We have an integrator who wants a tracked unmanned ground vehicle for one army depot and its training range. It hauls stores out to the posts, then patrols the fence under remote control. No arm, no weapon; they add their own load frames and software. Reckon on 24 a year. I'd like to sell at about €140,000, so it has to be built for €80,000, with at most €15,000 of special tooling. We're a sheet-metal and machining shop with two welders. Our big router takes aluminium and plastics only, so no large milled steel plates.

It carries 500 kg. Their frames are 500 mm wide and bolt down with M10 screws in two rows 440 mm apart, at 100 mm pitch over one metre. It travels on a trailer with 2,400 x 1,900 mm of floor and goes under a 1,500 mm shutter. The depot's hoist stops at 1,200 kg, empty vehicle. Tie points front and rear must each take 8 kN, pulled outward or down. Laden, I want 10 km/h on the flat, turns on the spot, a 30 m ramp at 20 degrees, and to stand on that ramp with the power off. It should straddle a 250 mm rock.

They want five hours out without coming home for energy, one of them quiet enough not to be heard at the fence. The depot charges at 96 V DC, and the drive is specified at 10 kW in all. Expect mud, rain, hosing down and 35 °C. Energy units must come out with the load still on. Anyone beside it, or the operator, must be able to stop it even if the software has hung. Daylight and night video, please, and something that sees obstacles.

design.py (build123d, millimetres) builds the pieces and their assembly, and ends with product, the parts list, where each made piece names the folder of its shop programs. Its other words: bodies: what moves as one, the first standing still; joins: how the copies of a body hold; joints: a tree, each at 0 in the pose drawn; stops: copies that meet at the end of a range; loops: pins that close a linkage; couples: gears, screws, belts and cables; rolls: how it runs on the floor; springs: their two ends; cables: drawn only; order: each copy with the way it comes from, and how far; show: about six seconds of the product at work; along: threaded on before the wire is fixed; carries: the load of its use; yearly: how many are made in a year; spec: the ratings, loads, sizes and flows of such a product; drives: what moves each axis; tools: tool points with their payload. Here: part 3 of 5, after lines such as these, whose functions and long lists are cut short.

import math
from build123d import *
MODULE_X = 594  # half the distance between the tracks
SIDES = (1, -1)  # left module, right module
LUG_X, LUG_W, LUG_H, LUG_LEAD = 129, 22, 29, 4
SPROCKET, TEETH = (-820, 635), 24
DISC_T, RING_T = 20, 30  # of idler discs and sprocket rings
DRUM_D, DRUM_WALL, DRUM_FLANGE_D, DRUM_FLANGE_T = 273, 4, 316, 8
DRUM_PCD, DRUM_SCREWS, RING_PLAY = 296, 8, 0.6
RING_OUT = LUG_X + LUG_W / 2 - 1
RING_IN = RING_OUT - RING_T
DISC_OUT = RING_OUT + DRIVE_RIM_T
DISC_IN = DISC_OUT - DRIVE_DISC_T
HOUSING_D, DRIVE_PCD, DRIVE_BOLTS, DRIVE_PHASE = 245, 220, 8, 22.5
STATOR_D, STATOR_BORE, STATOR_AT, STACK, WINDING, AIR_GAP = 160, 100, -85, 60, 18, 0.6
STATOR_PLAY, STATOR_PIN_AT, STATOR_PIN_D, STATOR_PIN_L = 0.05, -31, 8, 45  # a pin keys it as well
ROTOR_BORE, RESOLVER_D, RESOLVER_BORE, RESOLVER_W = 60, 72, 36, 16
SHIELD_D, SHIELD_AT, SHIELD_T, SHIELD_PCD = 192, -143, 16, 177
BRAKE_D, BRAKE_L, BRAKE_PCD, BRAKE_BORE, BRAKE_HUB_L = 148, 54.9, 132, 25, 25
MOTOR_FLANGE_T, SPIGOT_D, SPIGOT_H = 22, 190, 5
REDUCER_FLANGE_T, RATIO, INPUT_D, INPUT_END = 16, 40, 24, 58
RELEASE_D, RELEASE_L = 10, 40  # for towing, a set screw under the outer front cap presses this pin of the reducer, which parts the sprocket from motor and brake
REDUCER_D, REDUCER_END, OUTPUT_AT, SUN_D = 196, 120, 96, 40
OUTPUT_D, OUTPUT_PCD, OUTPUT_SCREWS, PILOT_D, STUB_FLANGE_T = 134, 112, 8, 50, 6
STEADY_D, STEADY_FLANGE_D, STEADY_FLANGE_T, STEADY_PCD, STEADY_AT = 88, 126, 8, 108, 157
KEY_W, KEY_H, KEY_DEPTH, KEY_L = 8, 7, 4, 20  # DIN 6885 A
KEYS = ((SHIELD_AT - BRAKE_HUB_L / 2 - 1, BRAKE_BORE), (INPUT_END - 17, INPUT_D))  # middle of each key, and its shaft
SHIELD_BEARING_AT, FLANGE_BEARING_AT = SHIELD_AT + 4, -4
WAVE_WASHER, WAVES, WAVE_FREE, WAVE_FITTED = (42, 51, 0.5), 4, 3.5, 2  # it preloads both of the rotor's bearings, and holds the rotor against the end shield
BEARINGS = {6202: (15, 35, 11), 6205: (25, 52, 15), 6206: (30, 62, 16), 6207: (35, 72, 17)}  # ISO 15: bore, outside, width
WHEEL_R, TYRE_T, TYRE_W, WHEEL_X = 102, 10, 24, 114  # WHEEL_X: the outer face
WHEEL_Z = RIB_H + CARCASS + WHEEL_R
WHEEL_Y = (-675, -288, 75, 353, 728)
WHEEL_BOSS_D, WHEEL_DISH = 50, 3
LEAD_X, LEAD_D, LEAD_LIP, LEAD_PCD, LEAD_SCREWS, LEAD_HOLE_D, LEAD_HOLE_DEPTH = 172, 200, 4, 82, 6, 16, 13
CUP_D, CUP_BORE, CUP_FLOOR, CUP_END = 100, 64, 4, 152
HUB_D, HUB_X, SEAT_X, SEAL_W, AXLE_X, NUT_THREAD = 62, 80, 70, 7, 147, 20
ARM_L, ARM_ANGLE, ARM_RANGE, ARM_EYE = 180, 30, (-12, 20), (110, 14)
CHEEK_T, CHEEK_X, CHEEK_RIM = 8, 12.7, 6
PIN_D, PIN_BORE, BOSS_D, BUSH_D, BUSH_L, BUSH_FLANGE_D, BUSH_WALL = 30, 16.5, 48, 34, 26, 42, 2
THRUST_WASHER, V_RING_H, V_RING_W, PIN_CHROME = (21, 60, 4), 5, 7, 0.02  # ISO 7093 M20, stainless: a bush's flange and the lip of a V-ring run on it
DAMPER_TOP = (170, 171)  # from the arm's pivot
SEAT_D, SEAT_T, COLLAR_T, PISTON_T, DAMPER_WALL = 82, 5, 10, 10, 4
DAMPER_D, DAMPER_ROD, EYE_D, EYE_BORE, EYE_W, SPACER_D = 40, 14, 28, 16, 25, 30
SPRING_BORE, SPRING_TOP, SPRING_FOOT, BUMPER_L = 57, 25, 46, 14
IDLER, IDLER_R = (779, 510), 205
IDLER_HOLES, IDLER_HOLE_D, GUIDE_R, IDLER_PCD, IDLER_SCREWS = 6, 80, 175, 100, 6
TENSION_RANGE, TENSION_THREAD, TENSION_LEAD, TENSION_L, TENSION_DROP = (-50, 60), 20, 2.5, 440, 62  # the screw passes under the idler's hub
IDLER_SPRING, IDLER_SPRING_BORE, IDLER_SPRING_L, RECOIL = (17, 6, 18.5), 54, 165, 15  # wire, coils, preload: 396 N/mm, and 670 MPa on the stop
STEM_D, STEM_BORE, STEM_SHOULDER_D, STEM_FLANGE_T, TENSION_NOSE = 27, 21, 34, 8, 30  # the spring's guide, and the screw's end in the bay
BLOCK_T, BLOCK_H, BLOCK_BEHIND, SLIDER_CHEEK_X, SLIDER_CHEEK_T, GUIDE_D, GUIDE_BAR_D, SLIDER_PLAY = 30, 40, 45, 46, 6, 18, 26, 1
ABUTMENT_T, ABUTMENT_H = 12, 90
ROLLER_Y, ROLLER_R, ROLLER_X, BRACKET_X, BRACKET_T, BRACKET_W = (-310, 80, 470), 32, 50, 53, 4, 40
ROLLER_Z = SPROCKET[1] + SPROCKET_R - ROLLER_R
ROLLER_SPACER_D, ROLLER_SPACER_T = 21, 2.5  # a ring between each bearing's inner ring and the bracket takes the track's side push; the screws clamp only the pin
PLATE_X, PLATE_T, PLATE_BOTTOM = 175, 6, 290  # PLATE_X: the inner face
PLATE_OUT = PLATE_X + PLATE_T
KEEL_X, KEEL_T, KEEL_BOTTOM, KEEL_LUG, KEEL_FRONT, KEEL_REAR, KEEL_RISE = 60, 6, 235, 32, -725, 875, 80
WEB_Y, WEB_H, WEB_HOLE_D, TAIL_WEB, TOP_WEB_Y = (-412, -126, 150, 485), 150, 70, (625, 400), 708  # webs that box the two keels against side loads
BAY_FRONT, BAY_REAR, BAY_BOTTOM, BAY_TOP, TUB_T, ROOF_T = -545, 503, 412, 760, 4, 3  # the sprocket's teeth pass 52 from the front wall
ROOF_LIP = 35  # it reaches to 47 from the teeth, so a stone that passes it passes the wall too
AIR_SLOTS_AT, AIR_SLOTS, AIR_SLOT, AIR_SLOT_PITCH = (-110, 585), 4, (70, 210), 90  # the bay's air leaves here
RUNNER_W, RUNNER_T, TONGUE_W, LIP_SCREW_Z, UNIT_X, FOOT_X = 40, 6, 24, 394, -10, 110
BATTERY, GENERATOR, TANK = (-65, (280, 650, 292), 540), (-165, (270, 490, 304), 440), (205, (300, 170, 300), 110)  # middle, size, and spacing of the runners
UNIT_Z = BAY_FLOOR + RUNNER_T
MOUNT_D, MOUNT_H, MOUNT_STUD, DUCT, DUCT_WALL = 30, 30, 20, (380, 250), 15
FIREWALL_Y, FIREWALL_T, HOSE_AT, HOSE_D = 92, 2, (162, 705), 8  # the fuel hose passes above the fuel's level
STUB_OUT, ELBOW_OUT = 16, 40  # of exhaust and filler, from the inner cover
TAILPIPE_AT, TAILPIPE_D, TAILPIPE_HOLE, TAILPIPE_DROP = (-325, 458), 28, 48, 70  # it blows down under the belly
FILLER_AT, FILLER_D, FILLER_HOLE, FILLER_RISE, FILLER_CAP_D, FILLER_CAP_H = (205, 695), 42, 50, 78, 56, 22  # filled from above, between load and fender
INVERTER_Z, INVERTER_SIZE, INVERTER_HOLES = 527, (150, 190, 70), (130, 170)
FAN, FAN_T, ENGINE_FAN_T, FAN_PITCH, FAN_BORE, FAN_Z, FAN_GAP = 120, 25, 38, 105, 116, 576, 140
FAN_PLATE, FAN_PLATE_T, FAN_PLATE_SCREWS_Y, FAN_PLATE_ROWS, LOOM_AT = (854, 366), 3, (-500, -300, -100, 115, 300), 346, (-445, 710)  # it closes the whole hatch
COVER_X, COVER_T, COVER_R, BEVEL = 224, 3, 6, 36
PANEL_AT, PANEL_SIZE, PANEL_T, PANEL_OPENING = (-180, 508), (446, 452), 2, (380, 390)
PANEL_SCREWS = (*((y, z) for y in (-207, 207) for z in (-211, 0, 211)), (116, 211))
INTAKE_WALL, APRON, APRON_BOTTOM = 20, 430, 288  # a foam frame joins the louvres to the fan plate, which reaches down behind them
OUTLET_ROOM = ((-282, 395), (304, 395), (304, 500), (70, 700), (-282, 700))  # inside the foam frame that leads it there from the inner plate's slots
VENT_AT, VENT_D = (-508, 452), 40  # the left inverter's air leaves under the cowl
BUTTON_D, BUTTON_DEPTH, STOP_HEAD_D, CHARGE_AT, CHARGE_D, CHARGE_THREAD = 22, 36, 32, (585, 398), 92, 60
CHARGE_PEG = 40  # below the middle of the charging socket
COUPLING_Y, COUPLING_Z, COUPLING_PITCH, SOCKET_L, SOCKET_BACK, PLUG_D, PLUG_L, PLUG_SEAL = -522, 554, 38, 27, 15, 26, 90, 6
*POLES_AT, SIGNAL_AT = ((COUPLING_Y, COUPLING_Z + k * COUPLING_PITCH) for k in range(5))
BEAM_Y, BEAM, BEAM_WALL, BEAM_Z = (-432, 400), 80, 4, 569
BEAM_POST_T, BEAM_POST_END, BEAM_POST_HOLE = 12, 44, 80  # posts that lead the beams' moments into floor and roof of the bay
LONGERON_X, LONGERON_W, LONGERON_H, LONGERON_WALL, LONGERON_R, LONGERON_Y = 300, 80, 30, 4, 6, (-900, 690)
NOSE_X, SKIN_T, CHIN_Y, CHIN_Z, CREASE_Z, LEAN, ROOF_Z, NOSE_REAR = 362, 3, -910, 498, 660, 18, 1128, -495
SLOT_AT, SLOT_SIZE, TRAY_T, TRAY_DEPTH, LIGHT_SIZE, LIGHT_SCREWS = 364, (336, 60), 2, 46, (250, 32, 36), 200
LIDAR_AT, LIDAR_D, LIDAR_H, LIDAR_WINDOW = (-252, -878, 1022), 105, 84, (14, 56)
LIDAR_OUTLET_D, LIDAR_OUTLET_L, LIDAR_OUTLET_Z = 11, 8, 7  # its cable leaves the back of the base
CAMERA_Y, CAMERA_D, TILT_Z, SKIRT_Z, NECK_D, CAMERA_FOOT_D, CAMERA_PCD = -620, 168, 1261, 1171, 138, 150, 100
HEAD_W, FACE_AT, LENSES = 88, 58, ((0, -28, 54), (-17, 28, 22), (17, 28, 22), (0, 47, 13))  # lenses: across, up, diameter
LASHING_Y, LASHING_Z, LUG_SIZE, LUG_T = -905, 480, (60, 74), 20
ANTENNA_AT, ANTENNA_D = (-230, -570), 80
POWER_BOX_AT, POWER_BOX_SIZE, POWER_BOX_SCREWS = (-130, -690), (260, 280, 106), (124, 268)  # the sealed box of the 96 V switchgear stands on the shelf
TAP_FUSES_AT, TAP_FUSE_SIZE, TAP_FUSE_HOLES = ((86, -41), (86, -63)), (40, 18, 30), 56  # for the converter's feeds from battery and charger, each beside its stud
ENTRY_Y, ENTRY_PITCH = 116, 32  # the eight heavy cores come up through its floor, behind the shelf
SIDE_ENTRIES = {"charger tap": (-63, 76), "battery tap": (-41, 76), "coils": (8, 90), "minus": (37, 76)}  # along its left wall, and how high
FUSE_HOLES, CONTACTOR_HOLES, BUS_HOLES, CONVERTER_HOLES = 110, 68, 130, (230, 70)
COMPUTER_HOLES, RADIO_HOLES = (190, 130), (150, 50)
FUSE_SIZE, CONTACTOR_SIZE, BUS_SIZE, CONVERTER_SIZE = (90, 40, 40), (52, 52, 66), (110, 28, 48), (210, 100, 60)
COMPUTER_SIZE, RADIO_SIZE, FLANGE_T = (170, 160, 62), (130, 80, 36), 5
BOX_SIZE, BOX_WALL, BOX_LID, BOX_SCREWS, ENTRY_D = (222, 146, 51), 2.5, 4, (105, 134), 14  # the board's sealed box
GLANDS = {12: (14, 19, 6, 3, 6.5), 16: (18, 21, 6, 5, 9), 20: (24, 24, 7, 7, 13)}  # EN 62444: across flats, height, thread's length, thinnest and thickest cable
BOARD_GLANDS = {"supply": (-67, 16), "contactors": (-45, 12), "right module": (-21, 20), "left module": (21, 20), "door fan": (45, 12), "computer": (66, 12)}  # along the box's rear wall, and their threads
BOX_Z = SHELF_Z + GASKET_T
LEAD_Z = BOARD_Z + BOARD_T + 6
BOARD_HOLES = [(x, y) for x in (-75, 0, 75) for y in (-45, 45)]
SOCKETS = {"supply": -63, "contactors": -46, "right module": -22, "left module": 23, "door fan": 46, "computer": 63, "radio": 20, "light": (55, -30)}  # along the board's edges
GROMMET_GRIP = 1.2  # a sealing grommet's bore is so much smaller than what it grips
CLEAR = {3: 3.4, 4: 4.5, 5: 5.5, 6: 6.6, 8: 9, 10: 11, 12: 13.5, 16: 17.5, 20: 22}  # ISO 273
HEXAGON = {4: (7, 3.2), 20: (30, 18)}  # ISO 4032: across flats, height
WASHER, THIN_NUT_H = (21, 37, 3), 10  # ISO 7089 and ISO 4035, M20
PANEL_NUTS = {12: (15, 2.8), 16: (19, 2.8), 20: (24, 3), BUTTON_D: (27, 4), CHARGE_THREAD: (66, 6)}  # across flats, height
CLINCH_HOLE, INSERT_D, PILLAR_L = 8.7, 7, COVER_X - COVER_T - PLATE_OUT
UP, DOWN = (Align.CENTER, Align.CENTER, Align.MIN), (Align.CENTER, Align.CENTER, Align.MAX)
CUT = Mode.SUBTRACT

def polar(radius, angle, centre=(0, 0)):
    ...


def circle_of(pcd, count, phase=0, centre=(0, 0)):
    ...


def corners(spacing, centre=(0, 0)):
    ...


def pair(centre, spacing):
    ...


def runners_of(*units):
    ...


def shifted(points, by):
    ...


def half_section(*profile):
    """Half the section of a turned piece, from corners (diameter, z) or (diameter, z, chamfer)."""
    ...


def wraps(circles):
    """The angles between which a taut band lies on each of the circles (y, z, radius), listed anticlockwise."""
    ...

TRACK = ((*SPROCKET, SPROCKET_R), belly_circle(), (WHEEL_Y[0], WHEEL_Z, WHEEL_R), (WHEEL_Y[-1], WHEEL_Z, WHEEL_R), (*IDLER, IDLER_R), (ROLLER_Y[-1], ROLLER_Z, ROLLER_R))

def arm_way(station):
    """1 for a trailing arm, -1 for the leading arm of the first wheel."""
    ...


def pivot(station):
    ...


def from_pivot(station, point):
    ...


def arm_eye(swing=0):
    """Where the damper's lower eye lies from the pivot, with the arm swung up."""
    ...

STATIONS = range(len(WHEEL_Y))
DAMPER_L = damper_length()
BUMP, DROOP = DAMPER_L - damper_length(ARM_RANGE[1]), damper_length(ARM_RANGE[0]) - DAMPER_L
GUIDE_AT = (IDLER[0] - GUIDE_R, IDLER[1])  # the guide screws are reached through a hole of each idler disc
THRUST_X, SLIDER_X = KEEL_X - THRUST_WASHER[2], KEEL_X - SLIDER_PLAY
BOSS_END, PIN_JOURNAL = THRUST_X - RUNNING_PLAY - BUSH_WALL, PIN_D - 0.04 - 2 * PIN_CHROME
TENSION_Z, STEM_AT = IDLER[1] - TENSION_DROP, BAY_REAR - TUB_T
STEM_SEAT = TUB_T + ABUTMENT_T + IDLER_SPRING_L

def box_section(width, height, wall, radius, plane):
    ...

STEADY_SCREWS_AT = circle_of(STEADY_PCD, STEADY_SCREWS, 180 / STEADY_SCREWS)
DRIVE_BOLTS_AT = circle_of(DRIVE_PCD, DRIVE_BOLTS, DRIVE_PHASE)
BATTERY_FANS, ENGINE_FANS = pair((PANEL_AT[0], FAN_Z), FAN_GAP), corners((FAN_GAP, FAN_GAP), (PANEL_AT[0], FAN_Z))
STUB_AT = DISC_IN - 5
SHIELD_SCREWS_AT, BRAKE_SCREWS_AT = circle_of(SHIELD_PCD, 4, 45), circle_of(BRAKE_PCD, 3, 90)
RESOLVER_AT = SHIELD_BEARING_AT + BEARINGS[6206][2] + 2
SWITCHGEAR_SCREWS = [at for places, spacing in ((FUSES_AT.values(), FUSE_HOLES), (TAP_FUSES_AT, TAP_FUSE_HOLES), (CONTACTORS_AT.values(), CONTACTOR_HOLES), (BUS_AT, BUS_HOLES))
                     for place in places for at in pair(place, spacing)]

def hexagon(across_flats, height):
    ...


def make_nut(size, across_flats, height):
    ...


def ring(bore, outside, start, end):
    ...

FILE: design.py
def make_roller_spacer():
    return ring(BEARINGS[6202][0], ROLLER_SPACER_D, ROLLER_X, ROLLER_X + ROLLER_SPACER_T)


def make_wave_washer():
    bore, outside, strip = WAVE_WASHER
    rise = (WAVE_FITTED - strip) / 2
    rim = lambda d: Edge.make_spline([(*polar(d / 2, angle), rise * (1 + math.cos(math.radians(WAVES * angle)))) for angle in range(0, 360, 15)], periodic=True)
    with BuildPart() as washer:  # as fitted
        extrude(Face.make_surface_from_curves(rim(bore), rim(outside)), amount=strip, dir=(0, 0, 1))
    return washer.part


def make_washer():
    return ring(*WASHER[:2], 0, WASHER[2])


def ball_row(number, play=0):
    bore, outside, width = BEARINGS[number]
    return ring(bore + 2, bore + 0.4 * (outside - bore) + 5 * play, 0.3 * width - play, 0.7 * width + play)


def make_inner_ring(number):
    bore, outside, width = BEARINGS[number]
    with BuildPart() as race:
        add(ring(bore, bore + 0.32 * (outside - bore), 0, width))
        add(ball_row(number))
    return race.part


def make_outer_ring(number):
    bore, outside, width = BEARINGS[number]
    with BuildPart() as race:
        add(ring(bore + 0.32 * (outside - bore) + 0.5, outside, 0, width))
        add(ball_row(number, 0.1), mode=CUT)
    return race.part


def make_shaft_seal(shaft, outside, width):  # DIN 3760 AS, oversize for its bore, with its open side down
    with BuildPart() as seal:
        revolve(half_section((outside + 0.1, 0, 0.5), (outside + 0.1, width, 0.5), (shaft, width), (shaft + 3, width - 2), (shaft, 2), (shaft + 3, 0), (shaft + 5, 0),
                             (shaft + 5, width - 2), (outside - 5, width - 2), (outside - 5, 0)), Axis.Z)
    return seal.part


def make_pivot_bush():
    back = BUSH_D + 0.06  # ISO 3547: oversize for an H7 bore
    with BuildPart() as bush:
        revolve(half_section((PIN_D, BUSH_WALL - BUSH_L), (back, BUSH_WALL - BUSH_L, 0.5), (back, 0), (BUSH_FLANGE_D, 0), (BUSH_FLANGE_D, BUSH_WALL), (PIN_D, BUSH_WALL, 1)), Axis.Z)
    return bush.part


def make_thrust_washer():
    return ring(*THRUST_WASHER[:2], 0, THRUST_WASHER[2])


def make_pivot_seal():
    bore, outside = BOSS_D - GROMMET_GRIP, BOSS_D + 2 * V_RING_H
    with BuildPart() as seal:  # a V-ring, which is stretched onto the boss; its lip lies on z = 0
        revolve(half_section((bore, -V_RING_W), (outside - 2, -V_RING_W), (outside, -3), (BOSS_D + 3, -3), (outside, -0.8), (outside, 0), (outside - 2, 0), (bore, -2.8)), Axis.Z)
    return seal.part


SEAT_AT = SPRING_FOOT - DAMPER_L  # the damper hangs from its upper eye
DAMPER_END = SEAT_AT + BUMPER_L + BUMP
PISTON_AT = DAMPER_END + 2 * DAMPER_WALL + DROOP


def damper_half(eye, profile):
    with BuildPart() as half:
        revolve(half_section(*profile), Axis.Z)
        with Locations(Location((0, 0, eye), (0, 90, 0))):
            Cylinder(EYE_D / 2, EYE_W)
            Cylinder(EYE_BORE / 2 + 0.05, EYE_W, mode=CUT)
    return half.part


def make_damper_body():
    top, floor, bore = COLLAR_T - SPRING_TOP, DAMPER_END + 2 * DAMPER_WALL, DAMPER_D - 2 * DAMPER_WALL
    return damper_half(0, ((0, -10), (16, -10), (16, top), (DAMPER_D, top), (DAMPER_D, DAMPER_END, 1), (DAMPER_ROD + 0.1, DAMPER_END), (DAMPER_ROD + 0.1, floor), (bore, floor), (bore, -SPRING_TOP), (0, -SPRING_TOP)))

def make_damper_rod():
    piston, pilot = DAMPER_D - 2 * DAMPER_WALL - 0.1, SPRING_BORE - 1
    return damper_half(-DAMPER_L, ((0, 10 - DAMPER_L), (18, 10 - DAMPER_L), (18, SEAT_AT - SEAT_T), (SEAT_D, SEAT_AT - SEAT_T, 2), (SEAT_D, SEAT_AT), (pilot, SEAT_AT), (pilot, SEAT_AT + 4, 1),
                                   (DAMPER_ROD, SEAT_AT + 4), (DAMPER_ROD, PISTON_AT), (piston, PISTON_AT), (piston, PISTON_AT + PISTON_T), (0, PISTON_AT + PISTON_T)))


def make_bump_stop():
    return ring(DAMPER_ROD, DAMPER_D - 6, SEAT_AT + 4, SEAT_AT + BUMPER_L)


def make_spring_collar():
    with BuildPart() as collar:
        add(ring(DAMPER_D, SEAT_D, 0, COLLAR_T))
        with PolarLocations(SEAT_D / 2, 4, 45):
            Box(6, 6, COLLAR_T, align=UP, mode=CUT)  # for a hook spanner
    return collar.part


# ======== Bought: drive

def make_stator():
    with BuildPart() as stator:
        add(ring(STATOR_BORE, STATOR_D, STATOR_AT, STATOR_AT + STACK))
        with Locations((-STATOR_D / 2, 0, STATOR_AT)):
            Box(6, STATOR_PIN_D + 0.1, STACK, align=UP, mode=CUT)  # keyway
    return stator.part


def make_winding(end):
    face = STATOR_AT + (STACK if end > 0 else 0)
    with BuildPart() as winding:
        revolve(half_section((STATOR_BORE + 4, face), (STATOR_D - 10, face), (STATOR_D - 10, face + end * WINDING, 4), (STATOR_BORE + 4, face + end * WINDING, 4)), Axis.Z)
    return winding.part


def make_rotor():
    return ring(ROTOR_BORE, STATOR_BORE - 2 * AIR_GAP, STATOR_AT - 2, STATOR_AT + STACK + 2)


def make_resolver_stator():
    return ring(RESOLVER_BORE + 15, RESOLVER_D, RESOLVER_AT, RESOLVER_AT + RESOLVER_W)


def make_resolver_rotor():
    return ring(RESOLVER_BORE, RESOLVER_BORE + 14, RESOLVER_AT, RESOLVER_AT + RESOLVER_W)


def keyed_bore(bore, start, end):
    with BuildPart() as hole:
        with BuildSketch(Plane.XY.offset(start)):
            Circle(bore / 2)
            Rectangle(bore / 2 + 3.3, KEY_W, align=(Align.MIN, Align.CENTER))
        extrude(amount=end - start)
    return hole.part


def make_brake_body():
    lining, back = SHIELD_AT - 10, SHIELD_AT - BRAKE_L
    with BuildPart() as brake:
        revolve(half_section((43, lining), (BRAKE_D - 4, lining), (BRAKE_D - 4, SHIELD_AT), (BRAKE_D, SHIELD_AT), (BRAKE_D, back, 1.5), (0, back), (0, back + 3), (43, back + 3)), Axis.Z)
        with Locations(*((*at, SHIELD_AT) for at in BRAKE_SCREWS_AT)):
            Cylinder(11 / 2, 10, align=DOWN)
            Hole(6.4 / 2)
    return brake.part


def make_brake_rotor():
    with BuildPart() as rotor:
        revolve(half_section((0, SHIELD_AT), (118, SHIELD_AT), (118, SHIELD_AT - 10), (42, SHIELD_AT - 10), (42, SHIELD_AT - BRAKE_HUB_L), (0, SHIELD_AT - BRAKE_HUB_L)), Axis.Z)
        add(keyed_bore(BRAKE_BORE, SHIELD_AT - BRAKE_HUB_L, SHIELD_AT), mode=CUT)
    return rotor.part


REDUCER_AT, REDUCER_SEAT = MOTOR_FLANGE_T - SPIGOT_H + 0.5, MOTOR_FLANGE_T + REDUCER_FLANGE_T
OUTPUT_SCREWS_AT = circle_of(OUTPUT_PCD, OUTPUT_SCREWS)


def make_reducer_case():
    with BuildPart() as case:
        revolve(half_section((SUN_D + 0.2, REDUCER_AT + 3), (SUN_D - 6, REDUCER_AT + 3), (SUN_D - 6, REDUCER_AT), (SPIGOT_D, REDUCER_AT, 1), (SPIGOT_D, MOTOR_FLANGE_T), (HOUSING_D, MOTOR_FLANGE_T, 1), (HOUSING_D, REDUCER_SEAT, 1), (REDUCER_D, REDUCER_SEAT),
                             (REDUCER_D, REDUCER_END, 6), (OUTPUT_D + 0.2, REDUCER_END), (OUTPUT_D + 0.2, OUTPUT_AT - 0.5), (SUN_D + 0.2, OUTPUT_AT - 0.5)), Axis.Z)
        with Locations(*DRIVE_BOLTS_AT):
            Hole(CLEAR[12] / 2)
    return case.part


def make_reducer_input():
    with BuildPart() as sun:
        revolve(half_section((0, REDUCER_AT + 3.1), (SUN_D, REDUCER_AT + 3.1), (SUN_D, OUTPUT_AT + 9.9), (0, OUTPUT_AT + 9.9)), Axis.Z)
        add(keyed_bore(INPUT_D, REDUCER_AT, INPUT_END + 2), mode=CUT)
    return sun.part


def make_reducer_output():
    with BuildPart() as output:
        revolve(half_section((0, OUTPUT_AT + 10), (SUN_D + 0.2, OUTPUT_AT + 10), (SUN_D + 0.2, OUTPUT_AT), (OUTPUT_D, OUTPUT_AT), (OUTPUT_D, DISC_IN, 1), (PILOT_D, DISC_IN, 0.5), (PILOT_D, STUB_AT - 1), (0, STUB_AT - 1)), Axis.Z)
        with Locations(*((*at, DISC_IN) for at in OUTPUT_SCREWS_AT)):
            Hole(10 / 2, 24)
        Hole(RELEASE_D / 2)
    return output.part


def make_release_pin():
    with BuildPart() as pin:
        revolve(half_section((0, OUTPUT_AT + 10), (RELEASE_D, OUTPUT_AT + 10), (RELEASE_D, STUB_AT - 1, 0.5), (0, STUB_AT - 1)), Axis.Z)
    return pin.part


# ======== Bought: units in the bays and the nose

def feet_of(unit):
    return corners((2 * FOOT_X, unit[2]))


def unit_case(unit):
    """The case of a unit, about its own middle; +x is toward the hatch."""
    with BuildPart() as case:
        Box(*unit[1], align=UP)
        fillet(case.edges().filter_by(Axis.Z), 12)
        with Locations(*feet_of(unit)):
            Hole(8 / 2, 16)
    return case.part


STUB_END = -UNIT_X - COVER_X - STUB_OUT


def on_unit(unit, at):
    return at[0] - unit[0], at[1] - UNIT_Z


def stub_pipe(unit, at, d):
    """A threaded pipe from a unit's inner face out through the inner cover."""
    with BuildPart() as pipe:
        with BuildSketch(Plane.YZ.offset(STUB_END)), Locations(on_unit(unit, at)):
            Circle(d / 2)
            Circle(d / 2 - 2.5, mode=CUT)
        extrude(amount=-unit[1][0] / 2 - STUB_END)
    return pipe.part


def make_battery():
    width, length, height = BATTERY[1]
    with BuildPart() as battery:
        add(unit_case(BATTERY))
        with Locations((0, 0, height / 2)), GridLocations(width, 40, 2, 13):
            Box(12, 20, height - 50, mode=CUT)  # cooling channels
        with BuildSketch(*(Plane.XZ.offset(y) for y in (-BATTERY[2] / 2, BATTERY[2] / 2))):
            with Locations((width / 2, height / 2)):
                RectangleRounded(76, 140, 16)
                RectangleRounded(56, 120, 6, mode=CUT)  # handles
            with Locations(*pair((0, height), width - 50)):
                Circle(20)
                with Locations((0, 7)):
                    Circle(7, mode=CUT)  # lugs: a hoist takes the outer pair before the battery can tip, and then the inner one
        extrude(amount=5, both=True)
    return battery.part


def make_generator():
    width, length, height = GENERATOR[1]
    with BuildPart() as generator:  # its own blower draws at the outer face, and blows over cylinder and silencer to the inner one
        add(unit_case(GENERATOR))
        Box(width, length, 6, align=UP, mode=CUT)
        with GridLocations(0, GENERATOR[2], 1, 2):
            Box(width, length - GENERATOR[2], MOUNT_H, align=UP, mode=CUT)
        with Locations(*((*at, MOUNT_H) for at in feet_of(GENERATOR))):
            Hole(8 / 2, MOUNT_STUD + 2)
        for x, middle in ((width / 2, (PANEL_AT[0], FAN_Z)), (-width / 2, AIR_SLOTS_AT)):
            with Locations((x, *on_unit(GENERATOR, middle))), Locations(*((0, 0, 20 * k) for k in range(-5, 6))):
                Box(20, DUCT[0] - 3 * DUCT_WALL, 14, mode=CUT)  # air slots
        add(stub_pipe(GENERATOR, TAILPIPE_AT, TAILPIPE_D))
    return generator.part


def make_rubber_mount():
    with BuildPart() as mount:
        revolve(half_section((0, 8), (8, 8), (8, 0), (MOUNT_D, 0), (MOUNT_D, MOUNT_H), (8, MOUNT_H), (8, MOUNT_H + MOUNT_STUD, 0.6), (0, MOUNT_H + MOUNT_STUD)), Axis.Z)
    return mount.part


def make_duct_seal():
    with BuildPart() as seal:  # as squeezed between generator and inner plate: the hot air can only leave by the plate's slots
        extrude(box_section(*DUCT, DUCT_WALL, 2 * DUCT_WALL, Plane.XY), amount=PLATE_X + UNIT_X - GENERATOR[1][0] / 2)
    return seal.part


def make_intake_seal(side):
    depth = PILLAR_L - FAN_PLATE_T
    with BuildPart() as seal:  # as squeezed between fan plate and outer cover, with the dents of the nuts and of a runner's lip: the fans can only draw through the louvres
        with BuildSketch(), Locations(PANEL_AT):
            Rectangle(*(size + 2 * INTAKE_WALL for size in PANEL_OPENING))
            Rectangle(*PANEL_OPENING, mode=CUT)
        extrude(amount=depth)
        with Locations(*((*at, depth) for at in shifted(PANEL_SCREWS, PANEL_AT))):
            Cylinder(6, 8, align=DOWN, mode=CUT)
        if side > 0:
            with Locations((runners_of(GENERATOR)[0], UNIT_Z - RUNNER_W / 2)):
                Box(RUNNER_W, RUNNER_W, RUNNER_T - FAN_PLATE_T, align=UP, mode=CUT)
            with Locations((runners_of(GENERATOR)[0], LIP_SCREW_Z)):
                Cylinder(7, 12, align=UP, mode=CUT)
        else:
            mirror(about=Plane.XY, mode=Mode.REPLACE)
    return seal.part


def make_outlet_seal():
    with BuildPart() as seal:  # as squeezed between inner plate and inner cover
        with BuildSketch():
            Polygon(*OUTLET_ROOM, align=None)
            offset(amount=DUCT_WALL, kind=Kind.INTERSECTION)
            Polygon(*OUTLET_ROOM, align=None, mode=CUT)
        extrude(amount=PILLAR_L)
    return seal.part


def make_vent_ring():
    return ring(VENT_D, VENT_D + 20, 0, PILLAR_L - FAN_PLATE_T)


def make_fuel_tank():
    with BuildPart() as tank:
        add(unit_case(TANK))
        add(stub_pipe(TANK, FILLER_AT, FILLER_D))
    return tank.part


def elbow(d, leg):
    """A pipe bend with a union nut for a stub on the z axis; its leg runs along y."""
    with BuildPart() as bend:
        with Locations((0, 0, 3)):
            add(hexagon(d + 8, STUB_OUT))
        for diameter, start, mode in ((d, STUB_OUT, Mode.ADD), (d - 5, 0, CUT)):
            with BuildSketch(Plane.XY.offset(start)):
                Circle(diameter / 2)
            with BuildLine() as middle:
                FilletPolyline((0, 0, start), (0, 0, ELBOW_OUT), (0, leg, ELBOW_OUT), radius=d / 2 + 1)
            sweep(path=middle.line, mode=mode)
        Cylinder(d / 2, STUB_OUT, align=UP, mode=CUT)
    return bend.part


def make_filler_neck():
    return elbow(FILLER_D, FILLER_RISE)


def make_tailpipe():
    return elbow(TAILPIPE_D, -TAILPIPE_DROP)


def make_fuel_cap():
    with BuildPart() as cap:  # z = 0 lies on the neck's mouth
        revolve(half_section((0, 0), (FILLER_D, 0), (FILLER_D, -14), (FILLER_CAP_D, -14, 1), (FILLER_CAP_D, FILLER_CAP_H - 14, 2), (0, FILLER_CAP_H - 14)), Axis.Z)
        with PolarLocations(FILLER_CAP_D / 2 + 2, 12):
            Cylinder(5, 2 * FILLER_CAP_H, mode=CUT)  # grip
    return cap.part


def flanged_case(size, holes, screw, fins=0):
    """A case on a flange that reaches past it along x."""
    with BuildPart() as case:
        Box(*size, align=UP)
        fillet(case.edges().filter_by(Axis.Z), 4)
        Box(2 * max(x for x, _ in holes) + 20, size[1], FLANGE_T, align=UP)
        with Locations(*holes):
            Hole(CLEAR[screw] / 2)
        if fins:
            with Locations((0, 0, size[2])), GridLocations(12, 0, fins, 1):
                Box(7, size[1], 10, align=DOWN, mode=CUT)
    return case.part


def make_inverter():
    width, height, depth = INVERTER_SIZE
    return flanged_case((width - 40, height, depth), corners(INVERTER_HOLES), 6, 7)


def make_fuse():
    return flanged_case(FUSE_SIZE, pair((0, 0), FUSE_HOLES), 5)


def make_converter_fuse():
    return flanged_case(TAP_FUSE_SIZE, pair((0, 0), TAP_FUSE_HOLES), 5)


def make_contactor():
    return flanged_case(CONTACTOR_SIZE, pair((0, 0), CONTACTOR_HOLES), 5)


def make_bus_block():
    return flanged_case(BUS_SIZE, pair((0, 0), BUS_HOLES), 5)


def make_converter():
    return flanged_case(CONVERTER_SIZE, corners(CONVERTER_HOLES), 5, 15)


def make_computer():
    return flanged_case(COMPUTER_SIZE, corners(COMPUTER_HOLES), 5, 12)


def make_radio():
    return flanged_case(RADIO_SIZE, corners(RADIO_HOLES), 4)


def board_entries():
    """Where each gland stands on the board's box, and its thread."""
    x, y, z = BOX_SIZE[0] / 2, BOX_SIZE[1] / 2, LEAD_Z - BOX_Z
    rear = [((at, y, z), (0, 1, 0), size) for at, size in BOARD_GLANDS.values()]
    return [(Location(Plane(at, z_dir=way)), size) for at, way, size in (*rear, ((SOCKETS["radio"], -y, z), (0, -1, 0), 12), ((x, SOCKETS["light"][1], z + 18), (1, 0, 0), 12))]


LANES = [(k + 0.5 - len(POLES_AT)) * ENTRY_PITCH for k in range(2 * len(POLES_AT))]


def power_entries():
    """Where each gland stands on the switchgear's box, and its thread."""
    floor = [(Location(Plane((x, ENTRY_Y, 0), (0, 1, 0), (0, 0, -1))), 20) for x in LANES]
    return floor + [(Location(Plane((POWER_BOX_SIZE[0] / 2, *at), (0, 0, 1), (1, 0, 0))), 12) for at in SIDE_ENTRIES.values()]


def lid_screws(spacing):
    return [(k * spacing[0], way * spacing[1] / 2) for k in (-1, 0, 1) for way in (-1, 1)]


def sealed_box(size, spacing, holes, screw, entries):
    length, width, height = size
    with BuildPart() as box:
        with BuildSketch():
            RectangleRounded(length, width, 6)
        extrude(amount=height)
        with BuildSketch(Plane.XY.offset(BOX_WALL)):
            RectangleRounded(length - 2 * BOX_WALL, width - 2 * BOX_WALL, 4)
            with Locations(*lid_screws(spacing)):
                Circle(5.5, mode=CUT)
        extrude(amount=height, mode=CUT)
        with Locations(*((*at, height) for at in lid_screws(spacing))):
            Hole(4 / 2, 10)
        with Locations(*holes):
            Hole(CLEAR[screw] / 2)
        for place, gland in entries:
            with Locations(place):
                Cylinder(gland / 2 + 0.15, BOX_WALL, align=DOWN, mode=CUT)
    return box.part


def make_board_box():
    return sealed_box(BOX_SIZE, BOX_SCREWS, BOARD_HOLES, 3, board_entries())


def make_power_box():
    return sealed_box(POWER_BOX_SIZE, POWER_BOX_SCREWS, SWITCHGEAR_SCREWS, 5, power_entries())


def make_box_lid(size, spacing):
    with BuildPart() as lid:  # its gasket lies in a groove and is left out
        with BuildSketch():
            RectangleRounded(*size[:2], 6)
            with Locations(*lid_screws(spacing)):
                Circle(CLEAR[4] / 2, mode=CUT)
        extrude(amount=BOX_LID)
    return lid.part


def make_fan(depth):
    with BuildPart() as fan:  # it blows toward -z
        with BuildSketch():
            RectangleRounded(FAN, FAN, 6)
            Circle(FAN_BORE / 2, mode=CUT)
            with GridLocations(FAN_PITCH, FAN_PITCH, 2, 2):
                Circle(4.3 / 2, mode=CUT)
        extrude(amount=depth)
        Cylinder(21, depth - 0.5, align=UP)
        with PolarLocations(0, 2):
            Box(FAN - 2, 4.4, 3.4, align=UP)
        with PolarLocations(37, 7), Locations(Location((0, 0, depth / 2 + 1.5), (35, 0, 0))):
            Box(35, 26, 1.5)
    return fan.part


# ======== Bought: controls and connectors. The front of the panel is z = 0.

def panel_part(thread, depth, *front):
    with BuildPart() as part:
        revolve(half_section((0, -depth), (thread, -depth, 0.8), (thread, 0), *front), Axis.Z)
    return part.part


def make_stop_body():
    return panel_part(BUTTON_D, BUTTON_DEPTH, (29.5, 0), (29.5, 11, 1), (20, 11), (20, 20), (0, 20))


def make_stop_head():
    with BuildPart() as head:
        Cylinder(STOP_HEAD_D / 2, 14, align=UP)
        fillet(head.edges().sort_by(Axis.Z)[-1], 7)
    return head.part


def make_red_button():
    return panel_part(BUTTON_D, BUTTON_DEPTH, (29, 0), (29, 10, 1), (23, 10), (23, 18, 2), (0, 18))


def make_metal_button():
    return panel_part(BUTTON_D, 30, (29, 0), (29, 10, 2), (21, 10), (21, 8), (19, 8), (19, 12, 1), (0, 12))


def make_signal_lamp():
    return panel_part(BUTTON_D, BUTTON_DEPTH, (29, 0), (29, 4), (26, 4), (26, 14, 4), (0, 14))


def make_charging_socket():
    with BuildPart() as socket:
        add(panel_part(CHARGE_THREAD, 30, (CHARGE_D, 0), (CHARGE_D, 7, 2), (70, 7), (70, 26, 4), (50, 26), (50, 21), (0, 21)))
        with Locations((0, 0, 21)):
            Box(10, 50, 9, align=UP)  # grip of its screw cap
        with Locations((0, -CHARGE_PEG)):
            Cylinder(CLEAR[6] / 2 - 0.3, COVER_T - 0.2, align=DOWN)  # peg against turning
    return socket.part


def make_socket():  # its flange seals on the inside of the bay; nut and plug go on its thread
    return panel_part(BUTTON_D, SOCKET_L, (PLUG_D, 0), (PLUG_D, 3), (BUTTON_D, 3), (BUTTON_D, SOCKET_BACK, 0.8), (0, SOCKET_BACK))


PLUG_AT = PLATE_OUT + PANEL_NUTS[BUTTON_D][1] + 0.5
PLUG_DEPTH = PLATE_X + SOCKET_L - PLUG_AT + 0.5


def make_plug():
    with BuildPart() as plug:
        revolve(half_section((BUTTON_D, 0), (PLUG_D, 0, 1), (PLUG_D, PLUG_L - 10, 1), (PLUG_D - 6, PLUG_L - 8), (PLUG_D - 8, PLUG_L), (0, PLUG_L), (0, PLUG_DEPTH), (BUTTON_D, PLUG_DEPTH)), Axis.Z)
    return plug.part


def make_cable_gland(size):
    across_flats, height, length, _, bore = GLANDS[size]
    with BuildPart() as gland:  # its dome nut squeezes the seal onto the cable; body, seal and nut are drawn as one, and wide open
        revolve(half_section((bore, -length), (size, -length, 0.7), (size, 0), (across_flats - 1, 0), (across_flats - 1, height, 2), (bore, height)), Axis.Z)
        with Locations((0, 0, 0), (0, 0, 0.3 * height)):
            add(make_nut(across_flats - 2, across_flats, height / 4))
    return gland.part


def make_antenna():
    return panel_part(BUTTON_D, 16, (ANTENNA_D, 0), (ANTENNA_D - 4, 16, 6), (0, 16))


# ======== Bought: sensors and light

def make_light_bar():
    with BuildPart() as bar:
        Box(*LIGHT_SIZE, align=UP)
        fillet(bar.edges().filter_by(Axis.Z), 5)
        with Locations((0, 0, LIGHT_SIZE[2])):
            Box(LIGHT_SIZE[0] - 10, LIGHT_SIZE[1] - 10, 2, align=DOWN, mode=CUT)
        with GridLocations(LIGHT_SCREWS, 0, 2, 1):
            Hole(6 / 2, 12)
    return bar.part


def make_light_lens():
    with BuildPart() as lens:
        Box(LIGHT_SIZE[0] - 10, LIGHT_SIZE[1] - 10, 2, align=DOWN)
    return lens.part


def make_lidar_body():
    with BuildPart() as body:
        revolve(half_section((6.35, 0), (LIDAR_D, 0, 1), (LIDAR_D, LIDAR_WINDOW[0]), (LIDAR_D - 8, LIDAR_WINDOW[0]), (LIDAR_D - 8, LIDAR_WINDOW[1]), (LIDAR_D, LIDAR_WINDOW[1]),
                             (LIDAR_D, LIDAR_H, 3), (0, LIDAR_H), (0, 9), (6.35, 9)), Axis.Z)
        with Locations(Plane((0, LIDAR_D / 2, LIDAR_OUTLET_Z), z_dir=(0, 1, 0))):
            Cylinder(LIDAR_OUTLET_D / 2, 2 * LIDAR_OUTLET_L)
    return body.part


def make_lidar_window():
    return ring(LIDAR_D - 8, LIDAR_D - 1, *LIDAR_WINDOW)


def make_camera_base():
    top = SKIRT_Z - ROOF_Z - 1
    with BuildPart() as base:  # the slip ring lies in its bore
        revolve(half_section((30, 3), (48, 3), (48, 0), (CAMERA_FOOT_D, 0), (CAMERA_FOOT_D, 8, 2), (NECK_D, 8), (NECK_D, top), (60.1, top), (60.1, 14), (30, 14)), Axis.Z)
        with PolarLocations(CAMERA_PCD / 2, 4, 45):
            Hole(6 / 2, 12)
    return base.part


def make_camera_yoke():
    r, skirt, slot = CAMERA_D / 2, SKIRT_Z - TILT_Z, HEAD_W + 1
    with BuildPart() as yoke:  # about the middle of the head
        Sphere(r)
        revolve(half_section((0, ROOF_Z - TILT_Z + 14.5), (60, ROOF_Z - TILT_Z + 14.5), (60, skirt), (CAMERA_D, skirt, 3), (CAMERA_D, skirt + 12), (CAMERA_D - 2, skirt + 13), (CAMERA_D, skirt + 14),
                             (CAMERA_D, 0), (0, 0)), Axis.Z)
        with BuildPart(mode=CUT):
            Sphere(r + 0.5)
            Box(slot, 2 * CAMERA_D, 2 * CAMERA_D, mode=Mode.INTERSECT)
        with BuildSketch(Plane.XZ), Locations((0, 20)):
            SlotOverall(CAMERA_D, slot, rotation=90)
        extrude(amount=CAMERA_D, mode=CUT)
        Cylinder(15.05, HEAD_W + 30, rotation=(0, 90, 0), mode=CUT)
    return yoke.part


def lens_seats(depth):
    with BuildPart() as seats:
        for x, z, d in LENSES:
            with BuildSketch(Plane.XZ.offset(FACE_AT - 4)), Locations((x, z)):
                Circle(d / 2)
            extrude(amount=depth)
    return seats.part


def make_camera_head():
    with BuildPart() as head:
        Sphere(CAMERA_D / 2 - 0.5)
        Box(HEAD_W, CAMERA_D, CAMERA_D, mode=Mode.INTERSECT)
        split(bisect_by=Plane.XZ.offset(FACE_AT), keep=Keep.BOTTOM)
        with BuildSketch(Plane.XZ.offset(FACE_AT)), Locations((0, LENSES[0][1])):
            Circle(LENSES[0][2] / 2 + 3)
        extrude(amount=3)
        add(lens_seats(10), mode=CUT)
        Cylinder(15, HEAD_W + 29, rotation=(0, 90, 0))
    return head.part


def make_camera_lens(d):
    with BuildPart() as lens:
        Cylinder(d / 2, 3, align=UP)
    return lens.part


# ======== Layout. Each function places its pieces, and notes their joins, bodies, joints and order of assembly.

PLACES, BODIES, JOINS, JOINTS, COUPLES, LOOPS, SPRINGS, STOPS, DRIVES, ORDER = {}, {"hull": []}, [], [], [], [], [], [], [], []
X, Y, Z = Vector(1, 0, 0), Vector(0, 1, 0), Vector(0, 0, 1)
DOORWAY = 450 * Y  # out through the back of the nose
FLIP, WAYS, HAND = Rot(0, 180, 0), (1, -1), {1: "left", -1: "right"}
UNITS = {1: {"Generator": GENERATOR, "Fuel tank": TANK}, -1: {"Battery": BATTERY}}  # in each bay
FANS = {1: ENGINE_FANS, -1: BATTERY_FANS}
COUPLINGS = (*(("Power", at) for at in POLES_AT), ("Signal", SIGNAL_AT))
LASHINGS = Location(Plane((0, LASHING_Y, LASHING_Z), X, -Y)), Location(Plane((0, LONGERON_Y[1], LASHING_Z), -X, Y))


def xyz(vector):
    return [round(v, 4) + 0 for v in Vector(vector)]


def up(place):
    return Plane(place).z_dir


def across(side, x=0, at=(0, 0), way=1):
    """A place on a module whose x axis points back and whose z axis points across the vehicle."""
    return Location(Plane((side * MODULE_X + x, *at), Y, way * X))


def facing(side, way, x, at):
    """A place on one flank of a module, upright and looking out."""
    return Location(Plane((side * MODULE_X + way * x, *at), way * Y, way * X))


def raised(place, points, z):
    return [place * Pos(*at, z) for at in points]


def group(name):
    """Begins a set of pieces that is put together aside."""
    return {"group": name, "steps": []}


def put(name, *places):
    before = len(PLACES.setdefault(name, []))
    PLACES[name] += places
    return [f"{name}-{before + k + 1}" for k in range(len(places))]


def step(into, copies, travel=0, way=None, **more):
    into["steps"].append({"put": list(copies), **({"from": xyz(way), "travel": travel} if travel else {}), **more})
    return copies


def fit(into, name, places, travel=0, way=None, then=()):
    """Places copies that don't touch each other; they come in from way, or down their own z axis. then: the moves that lead on out of a closed room."""
    places = places if isinstance(places, list) else [places]
    way = way or up(places[0])
    if then:
        return step(into, put(name, *places), path=[xyz(move) for move in (way * travel, *then)])
    return step(into, put(name, *places), travel, way)


def fit_group(into, built, travel=0, way=None, **more):
    ORDER.append(built)
    step(into, ["@" + built["group"]], travel, way, **more)


def fit_bearing(into, number, place, travel=40):
    return step(into, [*put(f"Bearing {number} inner ring", place), *put(f"Bearing {number} outer ring", place)], travel, up(place))


def join(how, these, those):
    JOINS.extend([a, b, how] for a in these for b in those)


def joint(name, on, copies, place, kind="hinge", axis=None, **more):
    BODIES[name] = copies
    JOINTS.append({"name": name, "type": kind, "on": on, "moves": name, "at": xyz(place.position), "axis": xyz(axis or up(place)), **more})
    return name


def driven_by_track(side, name, copy, sprocket):
    COUPLES.append({"follows": name, "drive": f"{HAND[side]} sprocket", "between": [copy, sprocket], "belt": f"Track-{SIDES.index(side) + 1}"})


def lay_frame(side):
    frame, centre = group(f"{HAND[side]} frame"), Pos(side * MODULE_X, 0, 0)
    upright = lambda y, z: Location(Plane((side * MODULE_X, y, z), X, -Y))
    tub = fit(frame, "Bay tub", centre)
    join("press", fit(frame, "Clinch nut M6", raised(upright(BAY_FRONT, INVERTER_Z), corners(INVERTER_HOLES), 0), 20), tub)
    keels = fit(frame, "Keel", across(side, KEEL_X), 40) + fit(frame, "Keel", across(side, -KEEL_X - KEEL_T), 40, -X)
    abutment = fit(frame, "Abutment", upright(BAY_REAR + ABUTMENT_T, TENSION_Z), 220, Z)
    firewall = fit(frame, "Firewall", upright(FIREWALL_Y + FIREWALL_T / 2, 0), 40, Z) if side > 0 else []
    roof = fit(frame, "Bay roof", centre * Pos(0, BAY_FRONT - ROOF_LIP, BAY_TOP), 40)
    webs = fit(frame, "Keel web", [upright(y + KEEL_T / 2, BAY_BOTTOM) for y in WEB_Y], 240, -Z)
    ties = fit(frame, "Keel web", upright(TAIL_WEB[0] + KEEL_T / 2, TAIL_WEB[1]), 240, -Z) + fit(frame, "Keel web", centre * Pos(0, TOP_WEB_Y + WEB_H / 2, IDLER[1] + KEEL_RISE - KEEL_T), 20)
    posts = fit(frame, "Beam post", [facing(side, -side, PLATE_X - BEAM_POST_T, (y, BEAM_Z)) for y in BEAM_Y], 40)
    plates = [fit(frame, name, across(side, PLATE_X if way > 0 else -PLATE_OUT), 40, way * X)[0] for name, way in (("Inner plate", -side), ("Outer plate", side))]
    brackets = fit(frame, "Roller bracket", [centre * Pos(0, y, BAY_TOP + ROOF_T) for y in ROLLER_Y], 40)
    join("weld", tub, keels + abutment + roof + plates)
    join("weld", abutment + ties, keels)
    join("weld", webs, keels + tub)
    join("weld", posts + firewall, tub + roof + plates[:1])
    join("weld", roof, plates + brackets)
    return frame, tub, keels, abutment, plates, firewall


def lay_live_axle(into, name, number, seal, hub, centre):
    """An axle in two sealed bearings; gives what turns and what stands."""
    turning, standing = fit(into, name, centre, 2 * AXLE_X), []
    for end in (centre, centre * FLIP):
        inner, outer = fit_bearing(into, number, end * Pos(0, 0, SEAT_X - BEARINGS[number][2]), 100)
        lip = fit(into, seal, end * Pos(0, 0, SEAT_X + 1.5), 80)
        join("press", [inner], turning[:1])
        join("press", lip, hub)
        turning, standing = [*turning, inner], [*standing, outer, *lip]
    return turning, standing


def fit_tyred(into, name, place, middle, **more):
    """A wheel with its tyre moulded on."""
    tyred = group(f"tyred wheel {len(PLACES.get('Tyre', [])) + 1}")
    wheel = fit(tyred, name, place)
    tyre = step(tyred, put("Tyre", place * Pos(0, 0, middle)), in_place="poured")  # raw rubber is pressed and cured on the rim
    join("overmould", tyre, wheel)
    fit_group(into, tyred, 110, up(place), **more)
    return wheel + tyre


def fit_bolt(module, name, side, at, x, travel):
    """A bolt across a pair of plates, and its locknut."""
    return fit(module, name, across(side, x, at), travel) + fit(module, "Locknut M16", across(side, -x, at, -1), 30)


def fit_axle_nut(into, seat):
    return fit(into, "Washer M20", seat, 50) + fit(into, "Locknut M20", seat * Pos(0, 0, WASHER[2]), 50)


def lay_damper(module, side, k):
    label, top, eye = f"{HAND[side]} damper {k + 1}", from_pivot(k, DAMPER_TOP), from_pivot(k, arm_eye())
    place = Location(Plane((side * MODULE_X, *top), X, Vector(0, *top) - Vector(0, *eye)))
    damper = group(label)
    body, rod, bumper = step(damper, [*put("Damper body", place), *put("Damper rod", place), *put("Bump stop", place)])
    spring = fit(damper, "Corner spring" if k in (STATIONS[0], STATIONS[-1]) else "Coil spring", place * Pos(0, 0, SEAT_AT), 210)
    collar = fit(damper, "Spring collar", place * Pos(0, 0, -SPRING_TOP), 50)
    fit(module, "Damper spacer", [across(side, 0, top, way) for way in WAYS], 330, -up(place))
    fit_group(module, damper, 330, -up(place))
    fit_bolt(module, "Cap screw M16x150", side, top, KEEL_X + KEEL_T, 280)
    joint(label, "hull", [body, *collar], across(side, 0, top), range=(-5, 5))
    joint(f"{label} rod", label, [rod, bumper], place, "slide", range=(-round(DROOP, 1), round(BUMP, 1)))
    SPRINGS.append({"copy": spring[0], "from": [f"{label} rod", xyz((place * Pos(0, 0, SEAT_AT)).position)], "to": [label, xyz((place * Pos(0, 0, -SPRING_TOP)).position)]})
    STOPS.extend({"joint": f"{HAND[side]} arm {k + 1}", "at": at, "between": [body, stop]} for at, stop in zip(ARM_RANGE, (rod, bumper)))
    LOOPS.append({"between": [f"{label} rod", f"{HAND[side]} arm {k + 1}"], "at": xyz((side * MODULE_X, *eye)), "axis": xyz(X)})
    return eye


def lay_station(module, side, k):
    """One swing arm with its coil-over; gives its joint, and what turns with its axle."""
    label, way, (back, down) = f"{HAND[side]} arm {k + 1}", arm_way(k), polar(1, ARM_ANGLE)
    place, centre = Location(Plane((side * MODULE_X, *pivot(k)), (0, way * back, -down), way * X)), across(side, 0, (WHEEL_Y[k], WHEEL_Z))
    eye, arm = lay_damper(module, side, k), group(label)
    at_ends = lambda name, x: [fit(arm, name, across(side, w * x, pivot(k), w), 40)[0] for w in WAYS]
    cheeks = fit(arm, "Arm cheek", place * Pos(0, 0, CHEEK_X))
    boss, hub = fit(arm, "Arm boss", place, 120), fit(arm, "Arm hub", centre, 160)
    cheeks += fit(arm, "Arm cheek", place * Pos(0, 0, -CHEEK_X - CHEEK_T), 80, -up(place))
    bushes = at_ends("Pivot bush", BOSS_END) + at_ends("Pivot seal", THRUST_X)
    join("weld", cheeks, boss + hub)
    join("press", bushes, boss)
    turning, standing = lay_live_axle(arm, "Wheel axle", 6205, "Wheel seal", hub, centre)
    fit(arm, "Pivot pin", across(side, 0, pivot(k)), 130)
    at_ends("Thrust washer", THRUST_X)
    fit_group(module, arm, 120, -Z)
    fit_bolt(module, "Cap screw M16x150", side, pivot(k), KEEL_X + KEEL_T, 170)
    standing += fit_bolt(module, "Cap screw M16x65", side, eye, CHEEK_X + CHEEK_T, 80)
    return joint(label, "hull", cheeks + boss + hub + bushes + standing, place, range=ARM_RANGE), turning

def lay_wheels(module, side, k, track, arm, turning):
    """The wheels of one arm. Each goes in over a row of lugs, while the slack track is pulled away from it."""
    centre = across(side, 0, (WHEEL_Y[k], WHEEL_Z))
    start, end = next((span for circle, span in zip(TRACK, wraps(TRACK)) if circle[0] == WHEEL_Y[k]), (-90, -90))
    pulled = {track: xyz((0, *polar((LUG_H + 2) / math.cos(math.radians(end - start) / 2), (start + end) / 2)))}
    for flank in (centre, centre * FLIP):
        wheel = fit_tyred(module, "Road wheel", flank * Rot(0, 0, 90), WHEEL_X - (TYRE_W + WHEEL_DISH) / 2, aside=pulled)
        turning += wheel + (fit(module, "Disc cup", flank, 50) if k == 0 else [])
        turning += fit_axle_nut(module, flank * Pos(0, 0, WHEEL_X + (CUP_FLOOR if k == 0 else 0)))
        if k == 0:
            turning += fit_tyred(module, "Lead disc", flank, LEAD_X - LEAD_LIP - (TYRE_W - WHEEL_DISH) / 2)
            turning += fit(module, "Cap screw M8x20", raised(flank, circle_of(LEAD_PCD, LEAD_SCREWS), LEAD_X - LEAD_HOLE_DEPTH), 50)
    return joint(f"{HAND[side]} wheel {k + 1}", arm, turning, centre), wheel[1]


def lay_drive(module, side):
    """Motor and reducer in the drum of the sprocket, and the brake beside it on the inner side."""
    place, hand = across(side, 0, SPROCKET, side), HAND[side]
    out, at, back = up(place), lambda z: place * Pos(0, 0, z), lambda points, z: [p * FLIP for p in raised(place, points, z)]
    drive, shield, rotor, drum = (group(f"{hand} {name}") for name in ("drive", "end shield", "rotor", "drum"))
    housing = fit(drive, "Motor housing", place)
    stator = step(drive, [*put("Stator", place), *put("Inner winding", place), *put("Outer winding", place)], 120, out)
    pin = fit(drive, "Stator pin", place * Location(Plane((STATOR_PIN_L + 0.3 - HOUSING_D / 2, 0, STATOR_PIN_AT), z_dir=-X)), 60)
    plate = fit(shield, "End shield", place)
    rear = fit_bearing(shield, 6206, at(SHIELD_BEARING_AT), 50)
    join("glue", fit(shield, "Resolver stator", place, 30), plate)
    fit_group(drive, shield, 80, -out)
    fit(drive, "Cap screw M6x25", back(SHIELD_SCREWS_AT, SHIELD_AT), 70)
    shaft = fit(rotor, "Rotor shaft", place)
    glued = fit(rotor, "Rotor", place, 160) + fit(rotor, "Resolver rotor", place, 80, -out)
    front = fit_bearing(rotor, 6205, at(FLANGE_BEARING_AT), 70)
    fit_group(drive, rotor, 190, out)  # a sleeve through the end shield's bore backs the inner ring while the shaft is pressed in
    fit(drive, "Wave washer", at(FLANGE_BEARING_AT + BEARINGS[6205][2]), 70)
    fit(drive, "Motor flange", place, 70)
    keys = [fit(drive, "Key", place * Location(Plane((d / 2 - KEY_DEPTH, 0, z), Z, X)), 8)[0] for z, d in KEYS]
    _, sun, output, release = step(drive, [put(name, place)[0] for name in ("Reducer case", "Reducer input", "Reducer output", "Release pin")], 60, out)
    fit(drive, "Cap screw M12x60", raised(place, DRIVE_BOLTS_AT, REDUCER_SEAT), 110)
    tube = fit(drum, "Drum", place)
    flanges = fit(drum, "Drum flange", at(RING_IN - DRUM_FLANGE_T), 40) + fit(drum, "Drum flange", at(-RING_IN), 40, -out)
    rings = fit(drum, "Sprocket ring", at(RING_IN), 40) + fit(drum, "Sprocket ring", at(-RING_IN) * FLIP, 40)
    turning = fit(drum, "Cap screw M8x40", back(circle_of(DRUM_PCD, DRUM_SCREWS), -RING_OUT), 60)
    turning += fit(drum, "Drive disc", at(DISC_IN), 30) + fit(drum, "Cap screw M8x50", raised(place, circle_of(DRUM_PCD, DRUM_SCREWS), DISC_OUT), 60)
    fit_group(drive, drum, 300, out)
    stub = fit(drive, "Stub shaft", place, 50)
    turning += fit(drive, "Cap screw M10x50", raised(place, OUTPUT_SCREWS_AT, DISC_OUT + STUB_FLANGE_T), 60)
    steady = fit_bearing(drive, 6207, at(STEADY_AT), 30)
    turning += fit(drive, "Set screw M8x40", at(STUB_AT + RELEASE_L), 70)
    fit_group(module, drive, 420, -Y)
    fit(module, "Cap screw M12x25", back(DRIVE_BOLTS_AT, -PLATE_OUT), 40)
    brake = step(module, [*put("Brake body", place), *put("Brake rotor", place)], 80, -out)
    fit(module, "Cap screw M6x65", back(BRAKE_SCREWS_AT, SHIELD_AT - BRAKE_L), 100)
    fit(module, "Steady housing", place, 40)
    fit(module, "Cap screw M6x16", raised(place, STEADY_SCREWS_AT, PLATE_OUT + STEADY_FLANGE_T), 30)
    join("glue", stator[:1], housing)
    join("press", pin, housing)
    join("glue", glued, shaft)
    join("weld", flanges, tube)
    join("press", [rear[0], front[0]], shaft)
    join("press", steady[:1], stub)
    sprocket = joint(f"{hand} sprocket", "hull", [*rings, *tube, *flanges, *turning, *stub, steady[0], output, release], place, axis=X)
    joint(f"{hand} rotor", "hull", [*shaft, *glued, *keys, rear[0], front[0], sun, brake[1]], place, axis=X)
    COUPLES.append({"follows": f"{hand} rotor", "drive": sprocket, "ratio": RATIO, "between": [sun, output], "unit": True})
    DRIVES.append({"joint": sprocket, "by": [stator[0], glued[0]], "rated": 600, "peak": 1200, "speed": 900, "brake": True})
    return rings[0]


def lay_recoil(module, side, tub, abutment):
    """The tension screw, and the spring that it stands on. The nuts inside the bay take the spanner; those behind the guide are run down on it, and preload the spring."""
    hand, along, out = HAND[side], lambda y: Location(Plane((side * MODULE_X, y, TENSION_Z), X, Y)), [side * 400 * X]
    seat, behind, nut_at = BAY_REAR + ABUTMENT_T, STEM_AT + STEM_SEAT + STEM_FLANGE_T, STEM_AT - WASHER[2]
    spring, guide = fit(module, "Idler spring", along(seat), 400), fit(module, "Spring guide", along(STEM_AT), 400)
    screw = fit(module, "Tension screw", along(nut_at - TENSION_NOSE) * FLIP, 460, Y)
    inside = [fit(module, name, along(y) * FLIP, 230, then=out)[0] for name, y in (("Washer M20", STEM_AT), ("Nut M20", nut_at), ("Thin nut M20", nut_at - HEXAGON[20][1]))]
    nuts = [fit(module, "Thin nut M20", along(behind + k * THIN_NUT_H), 250)[0] for k in range(2)]
    recoil = joint(f"{hand} recoil", "hull", guide, along(seat), "slide", range=(-RECOIL, 0))
    joint(f"{hand} tension screw", recoil, screw + nuts + inside, along(seat), range=[-360 * end / TENSION_LEAD for end in reversed(TENSION_RANGE)], holds_by=[nuts[0], guide[0]])
    SPRINGS.append({"copy": spring[0], "from": ["hull", xyz(along(seat).position)], "to": [recoil, xyz(along(seat + IDLER_SPRING_L).position)]})
    STOPS.extend({"joint": recoil, "at": at, "between": between} for at, between in ((-RECOIL, guide + abutment), (0, inside[:1] + tub)))
    return recoil, screw


def lay_idler(module, side, tub, keels, abutment):
    centre, hand, slider = across(side, 0, IDLER), HAND[side], group(f"{HAND[side]} idler")
    recoil, screw = lay_recoil(module, side, tub, abutment)
    tube = fit(slider, "Idler tube", centre)
    cheeks = fit(slider, "Slider cheek", centre * Pos(0, 0, SLIDER_CHEEK_X), 70) + fit(slider, "Slider cheek", centre * Pos(0, 0, -SLIDER_CHEEK_X - SLIDER_CHEEK_T), 70, -X)
    block, bar = fit(slider, "Nut block", centre * Pos(BLOCK_BEHIND, -TENSION_DROP), 60, -Z), fit(slider, "Guide bar", across(side, 0, GUIDE_AT), 130)
    join("weld", cheeks, tube + block + bar)
    turning, standing = lay_live_axle(slider, "Idler axle", 6207, "Idler seal", tube, centre)
    for end in (centre, centre * FLIP):
        turning += fit(slider, "Idler hub", end, 80)
        disc = fit(slider, "Idler disc", end * Pos(0, 0, WHEEL_X - DISC_T), 60)
        turning += fit(slider, "Sleeve", raised(end, circle_of(IDLER_PCD, IDLER_SCREWS, 30), WHEEL_X - DISC_T), 30)
        turning += disc + fit(slider, "Flange bolt M8x30", raised(end, circle_of(IDLER_PCD, IDLER_SCREWS, 30), WHEEL_X), 50) + fit_axle_nut(slider, end * Pos(0, 0, WHEEL_X))
    fit_group(module, slider, 420, Y)
    guides = [fit(module, "Cap screw M12x20", across(side, way * SLIDER_X, GUIDE_AT, way), 150)[0] for way in WAYS]
    joint(f"{hand} tensioner", recoil, tube + cheeks + block + bar + standing + guides, centre, "slide", Y, range=TENSION_RANGE)
    COUPLES.append({"follows": f"{hand} tensioner", "drive": f"{hand} tension screw", "ratio": -TENSION_LEAD / 360, "between": [block[0], screw[0]]})
    STOPS.extend({"joint": f"{hand} tensioner", "at": end, "between": [guides[0], keels[0]]} for end in TENSION_RANGE)
    return joint(f"{hand} idler", f"{hand} tensioner", turning, centre), disc[0]


def lay_roller(module, side, k):
    label, centre = f"{HAND[side]} roller {k + 1}", across(side, 0, (ROLLER_Y[k], ROLLER_Z))
    roller, ends = group(label), (centre, centre * FLIP)
    shell = fit(roller, "Top roller", centre)
    fit(roller, "Roller pin", centre, 120)
    outer = [fit_bearing(roller, 6202, end * Pos(0, 0, ROLLER_X - BEARINGS[6202][2]))[1] for end in ends]
    for end in ends:
        fit(roller, "Roller spacer", end, 20)
    join("press", outer, shell)
    fit_group(module, roller, 60, Z)
    for end in ends:
        fit(module, "Cap screw M8x16", end * Pos(0, 0, BRACKET_X + BRACKET_T), 30)
    return joint(label, "hull", [*shell, *outer], centre), shell[0]


def fit_in_panel(into, name, place, thread, wall, then=()):
    """A control or socket that goes in from the front, and its nut."""
    part = fit(into, name, place, 60)
    fit(into, f"Panel nut M{thread}", place * Pos(0, 0, -wall) * FLIP, 50, then=then)
    return part
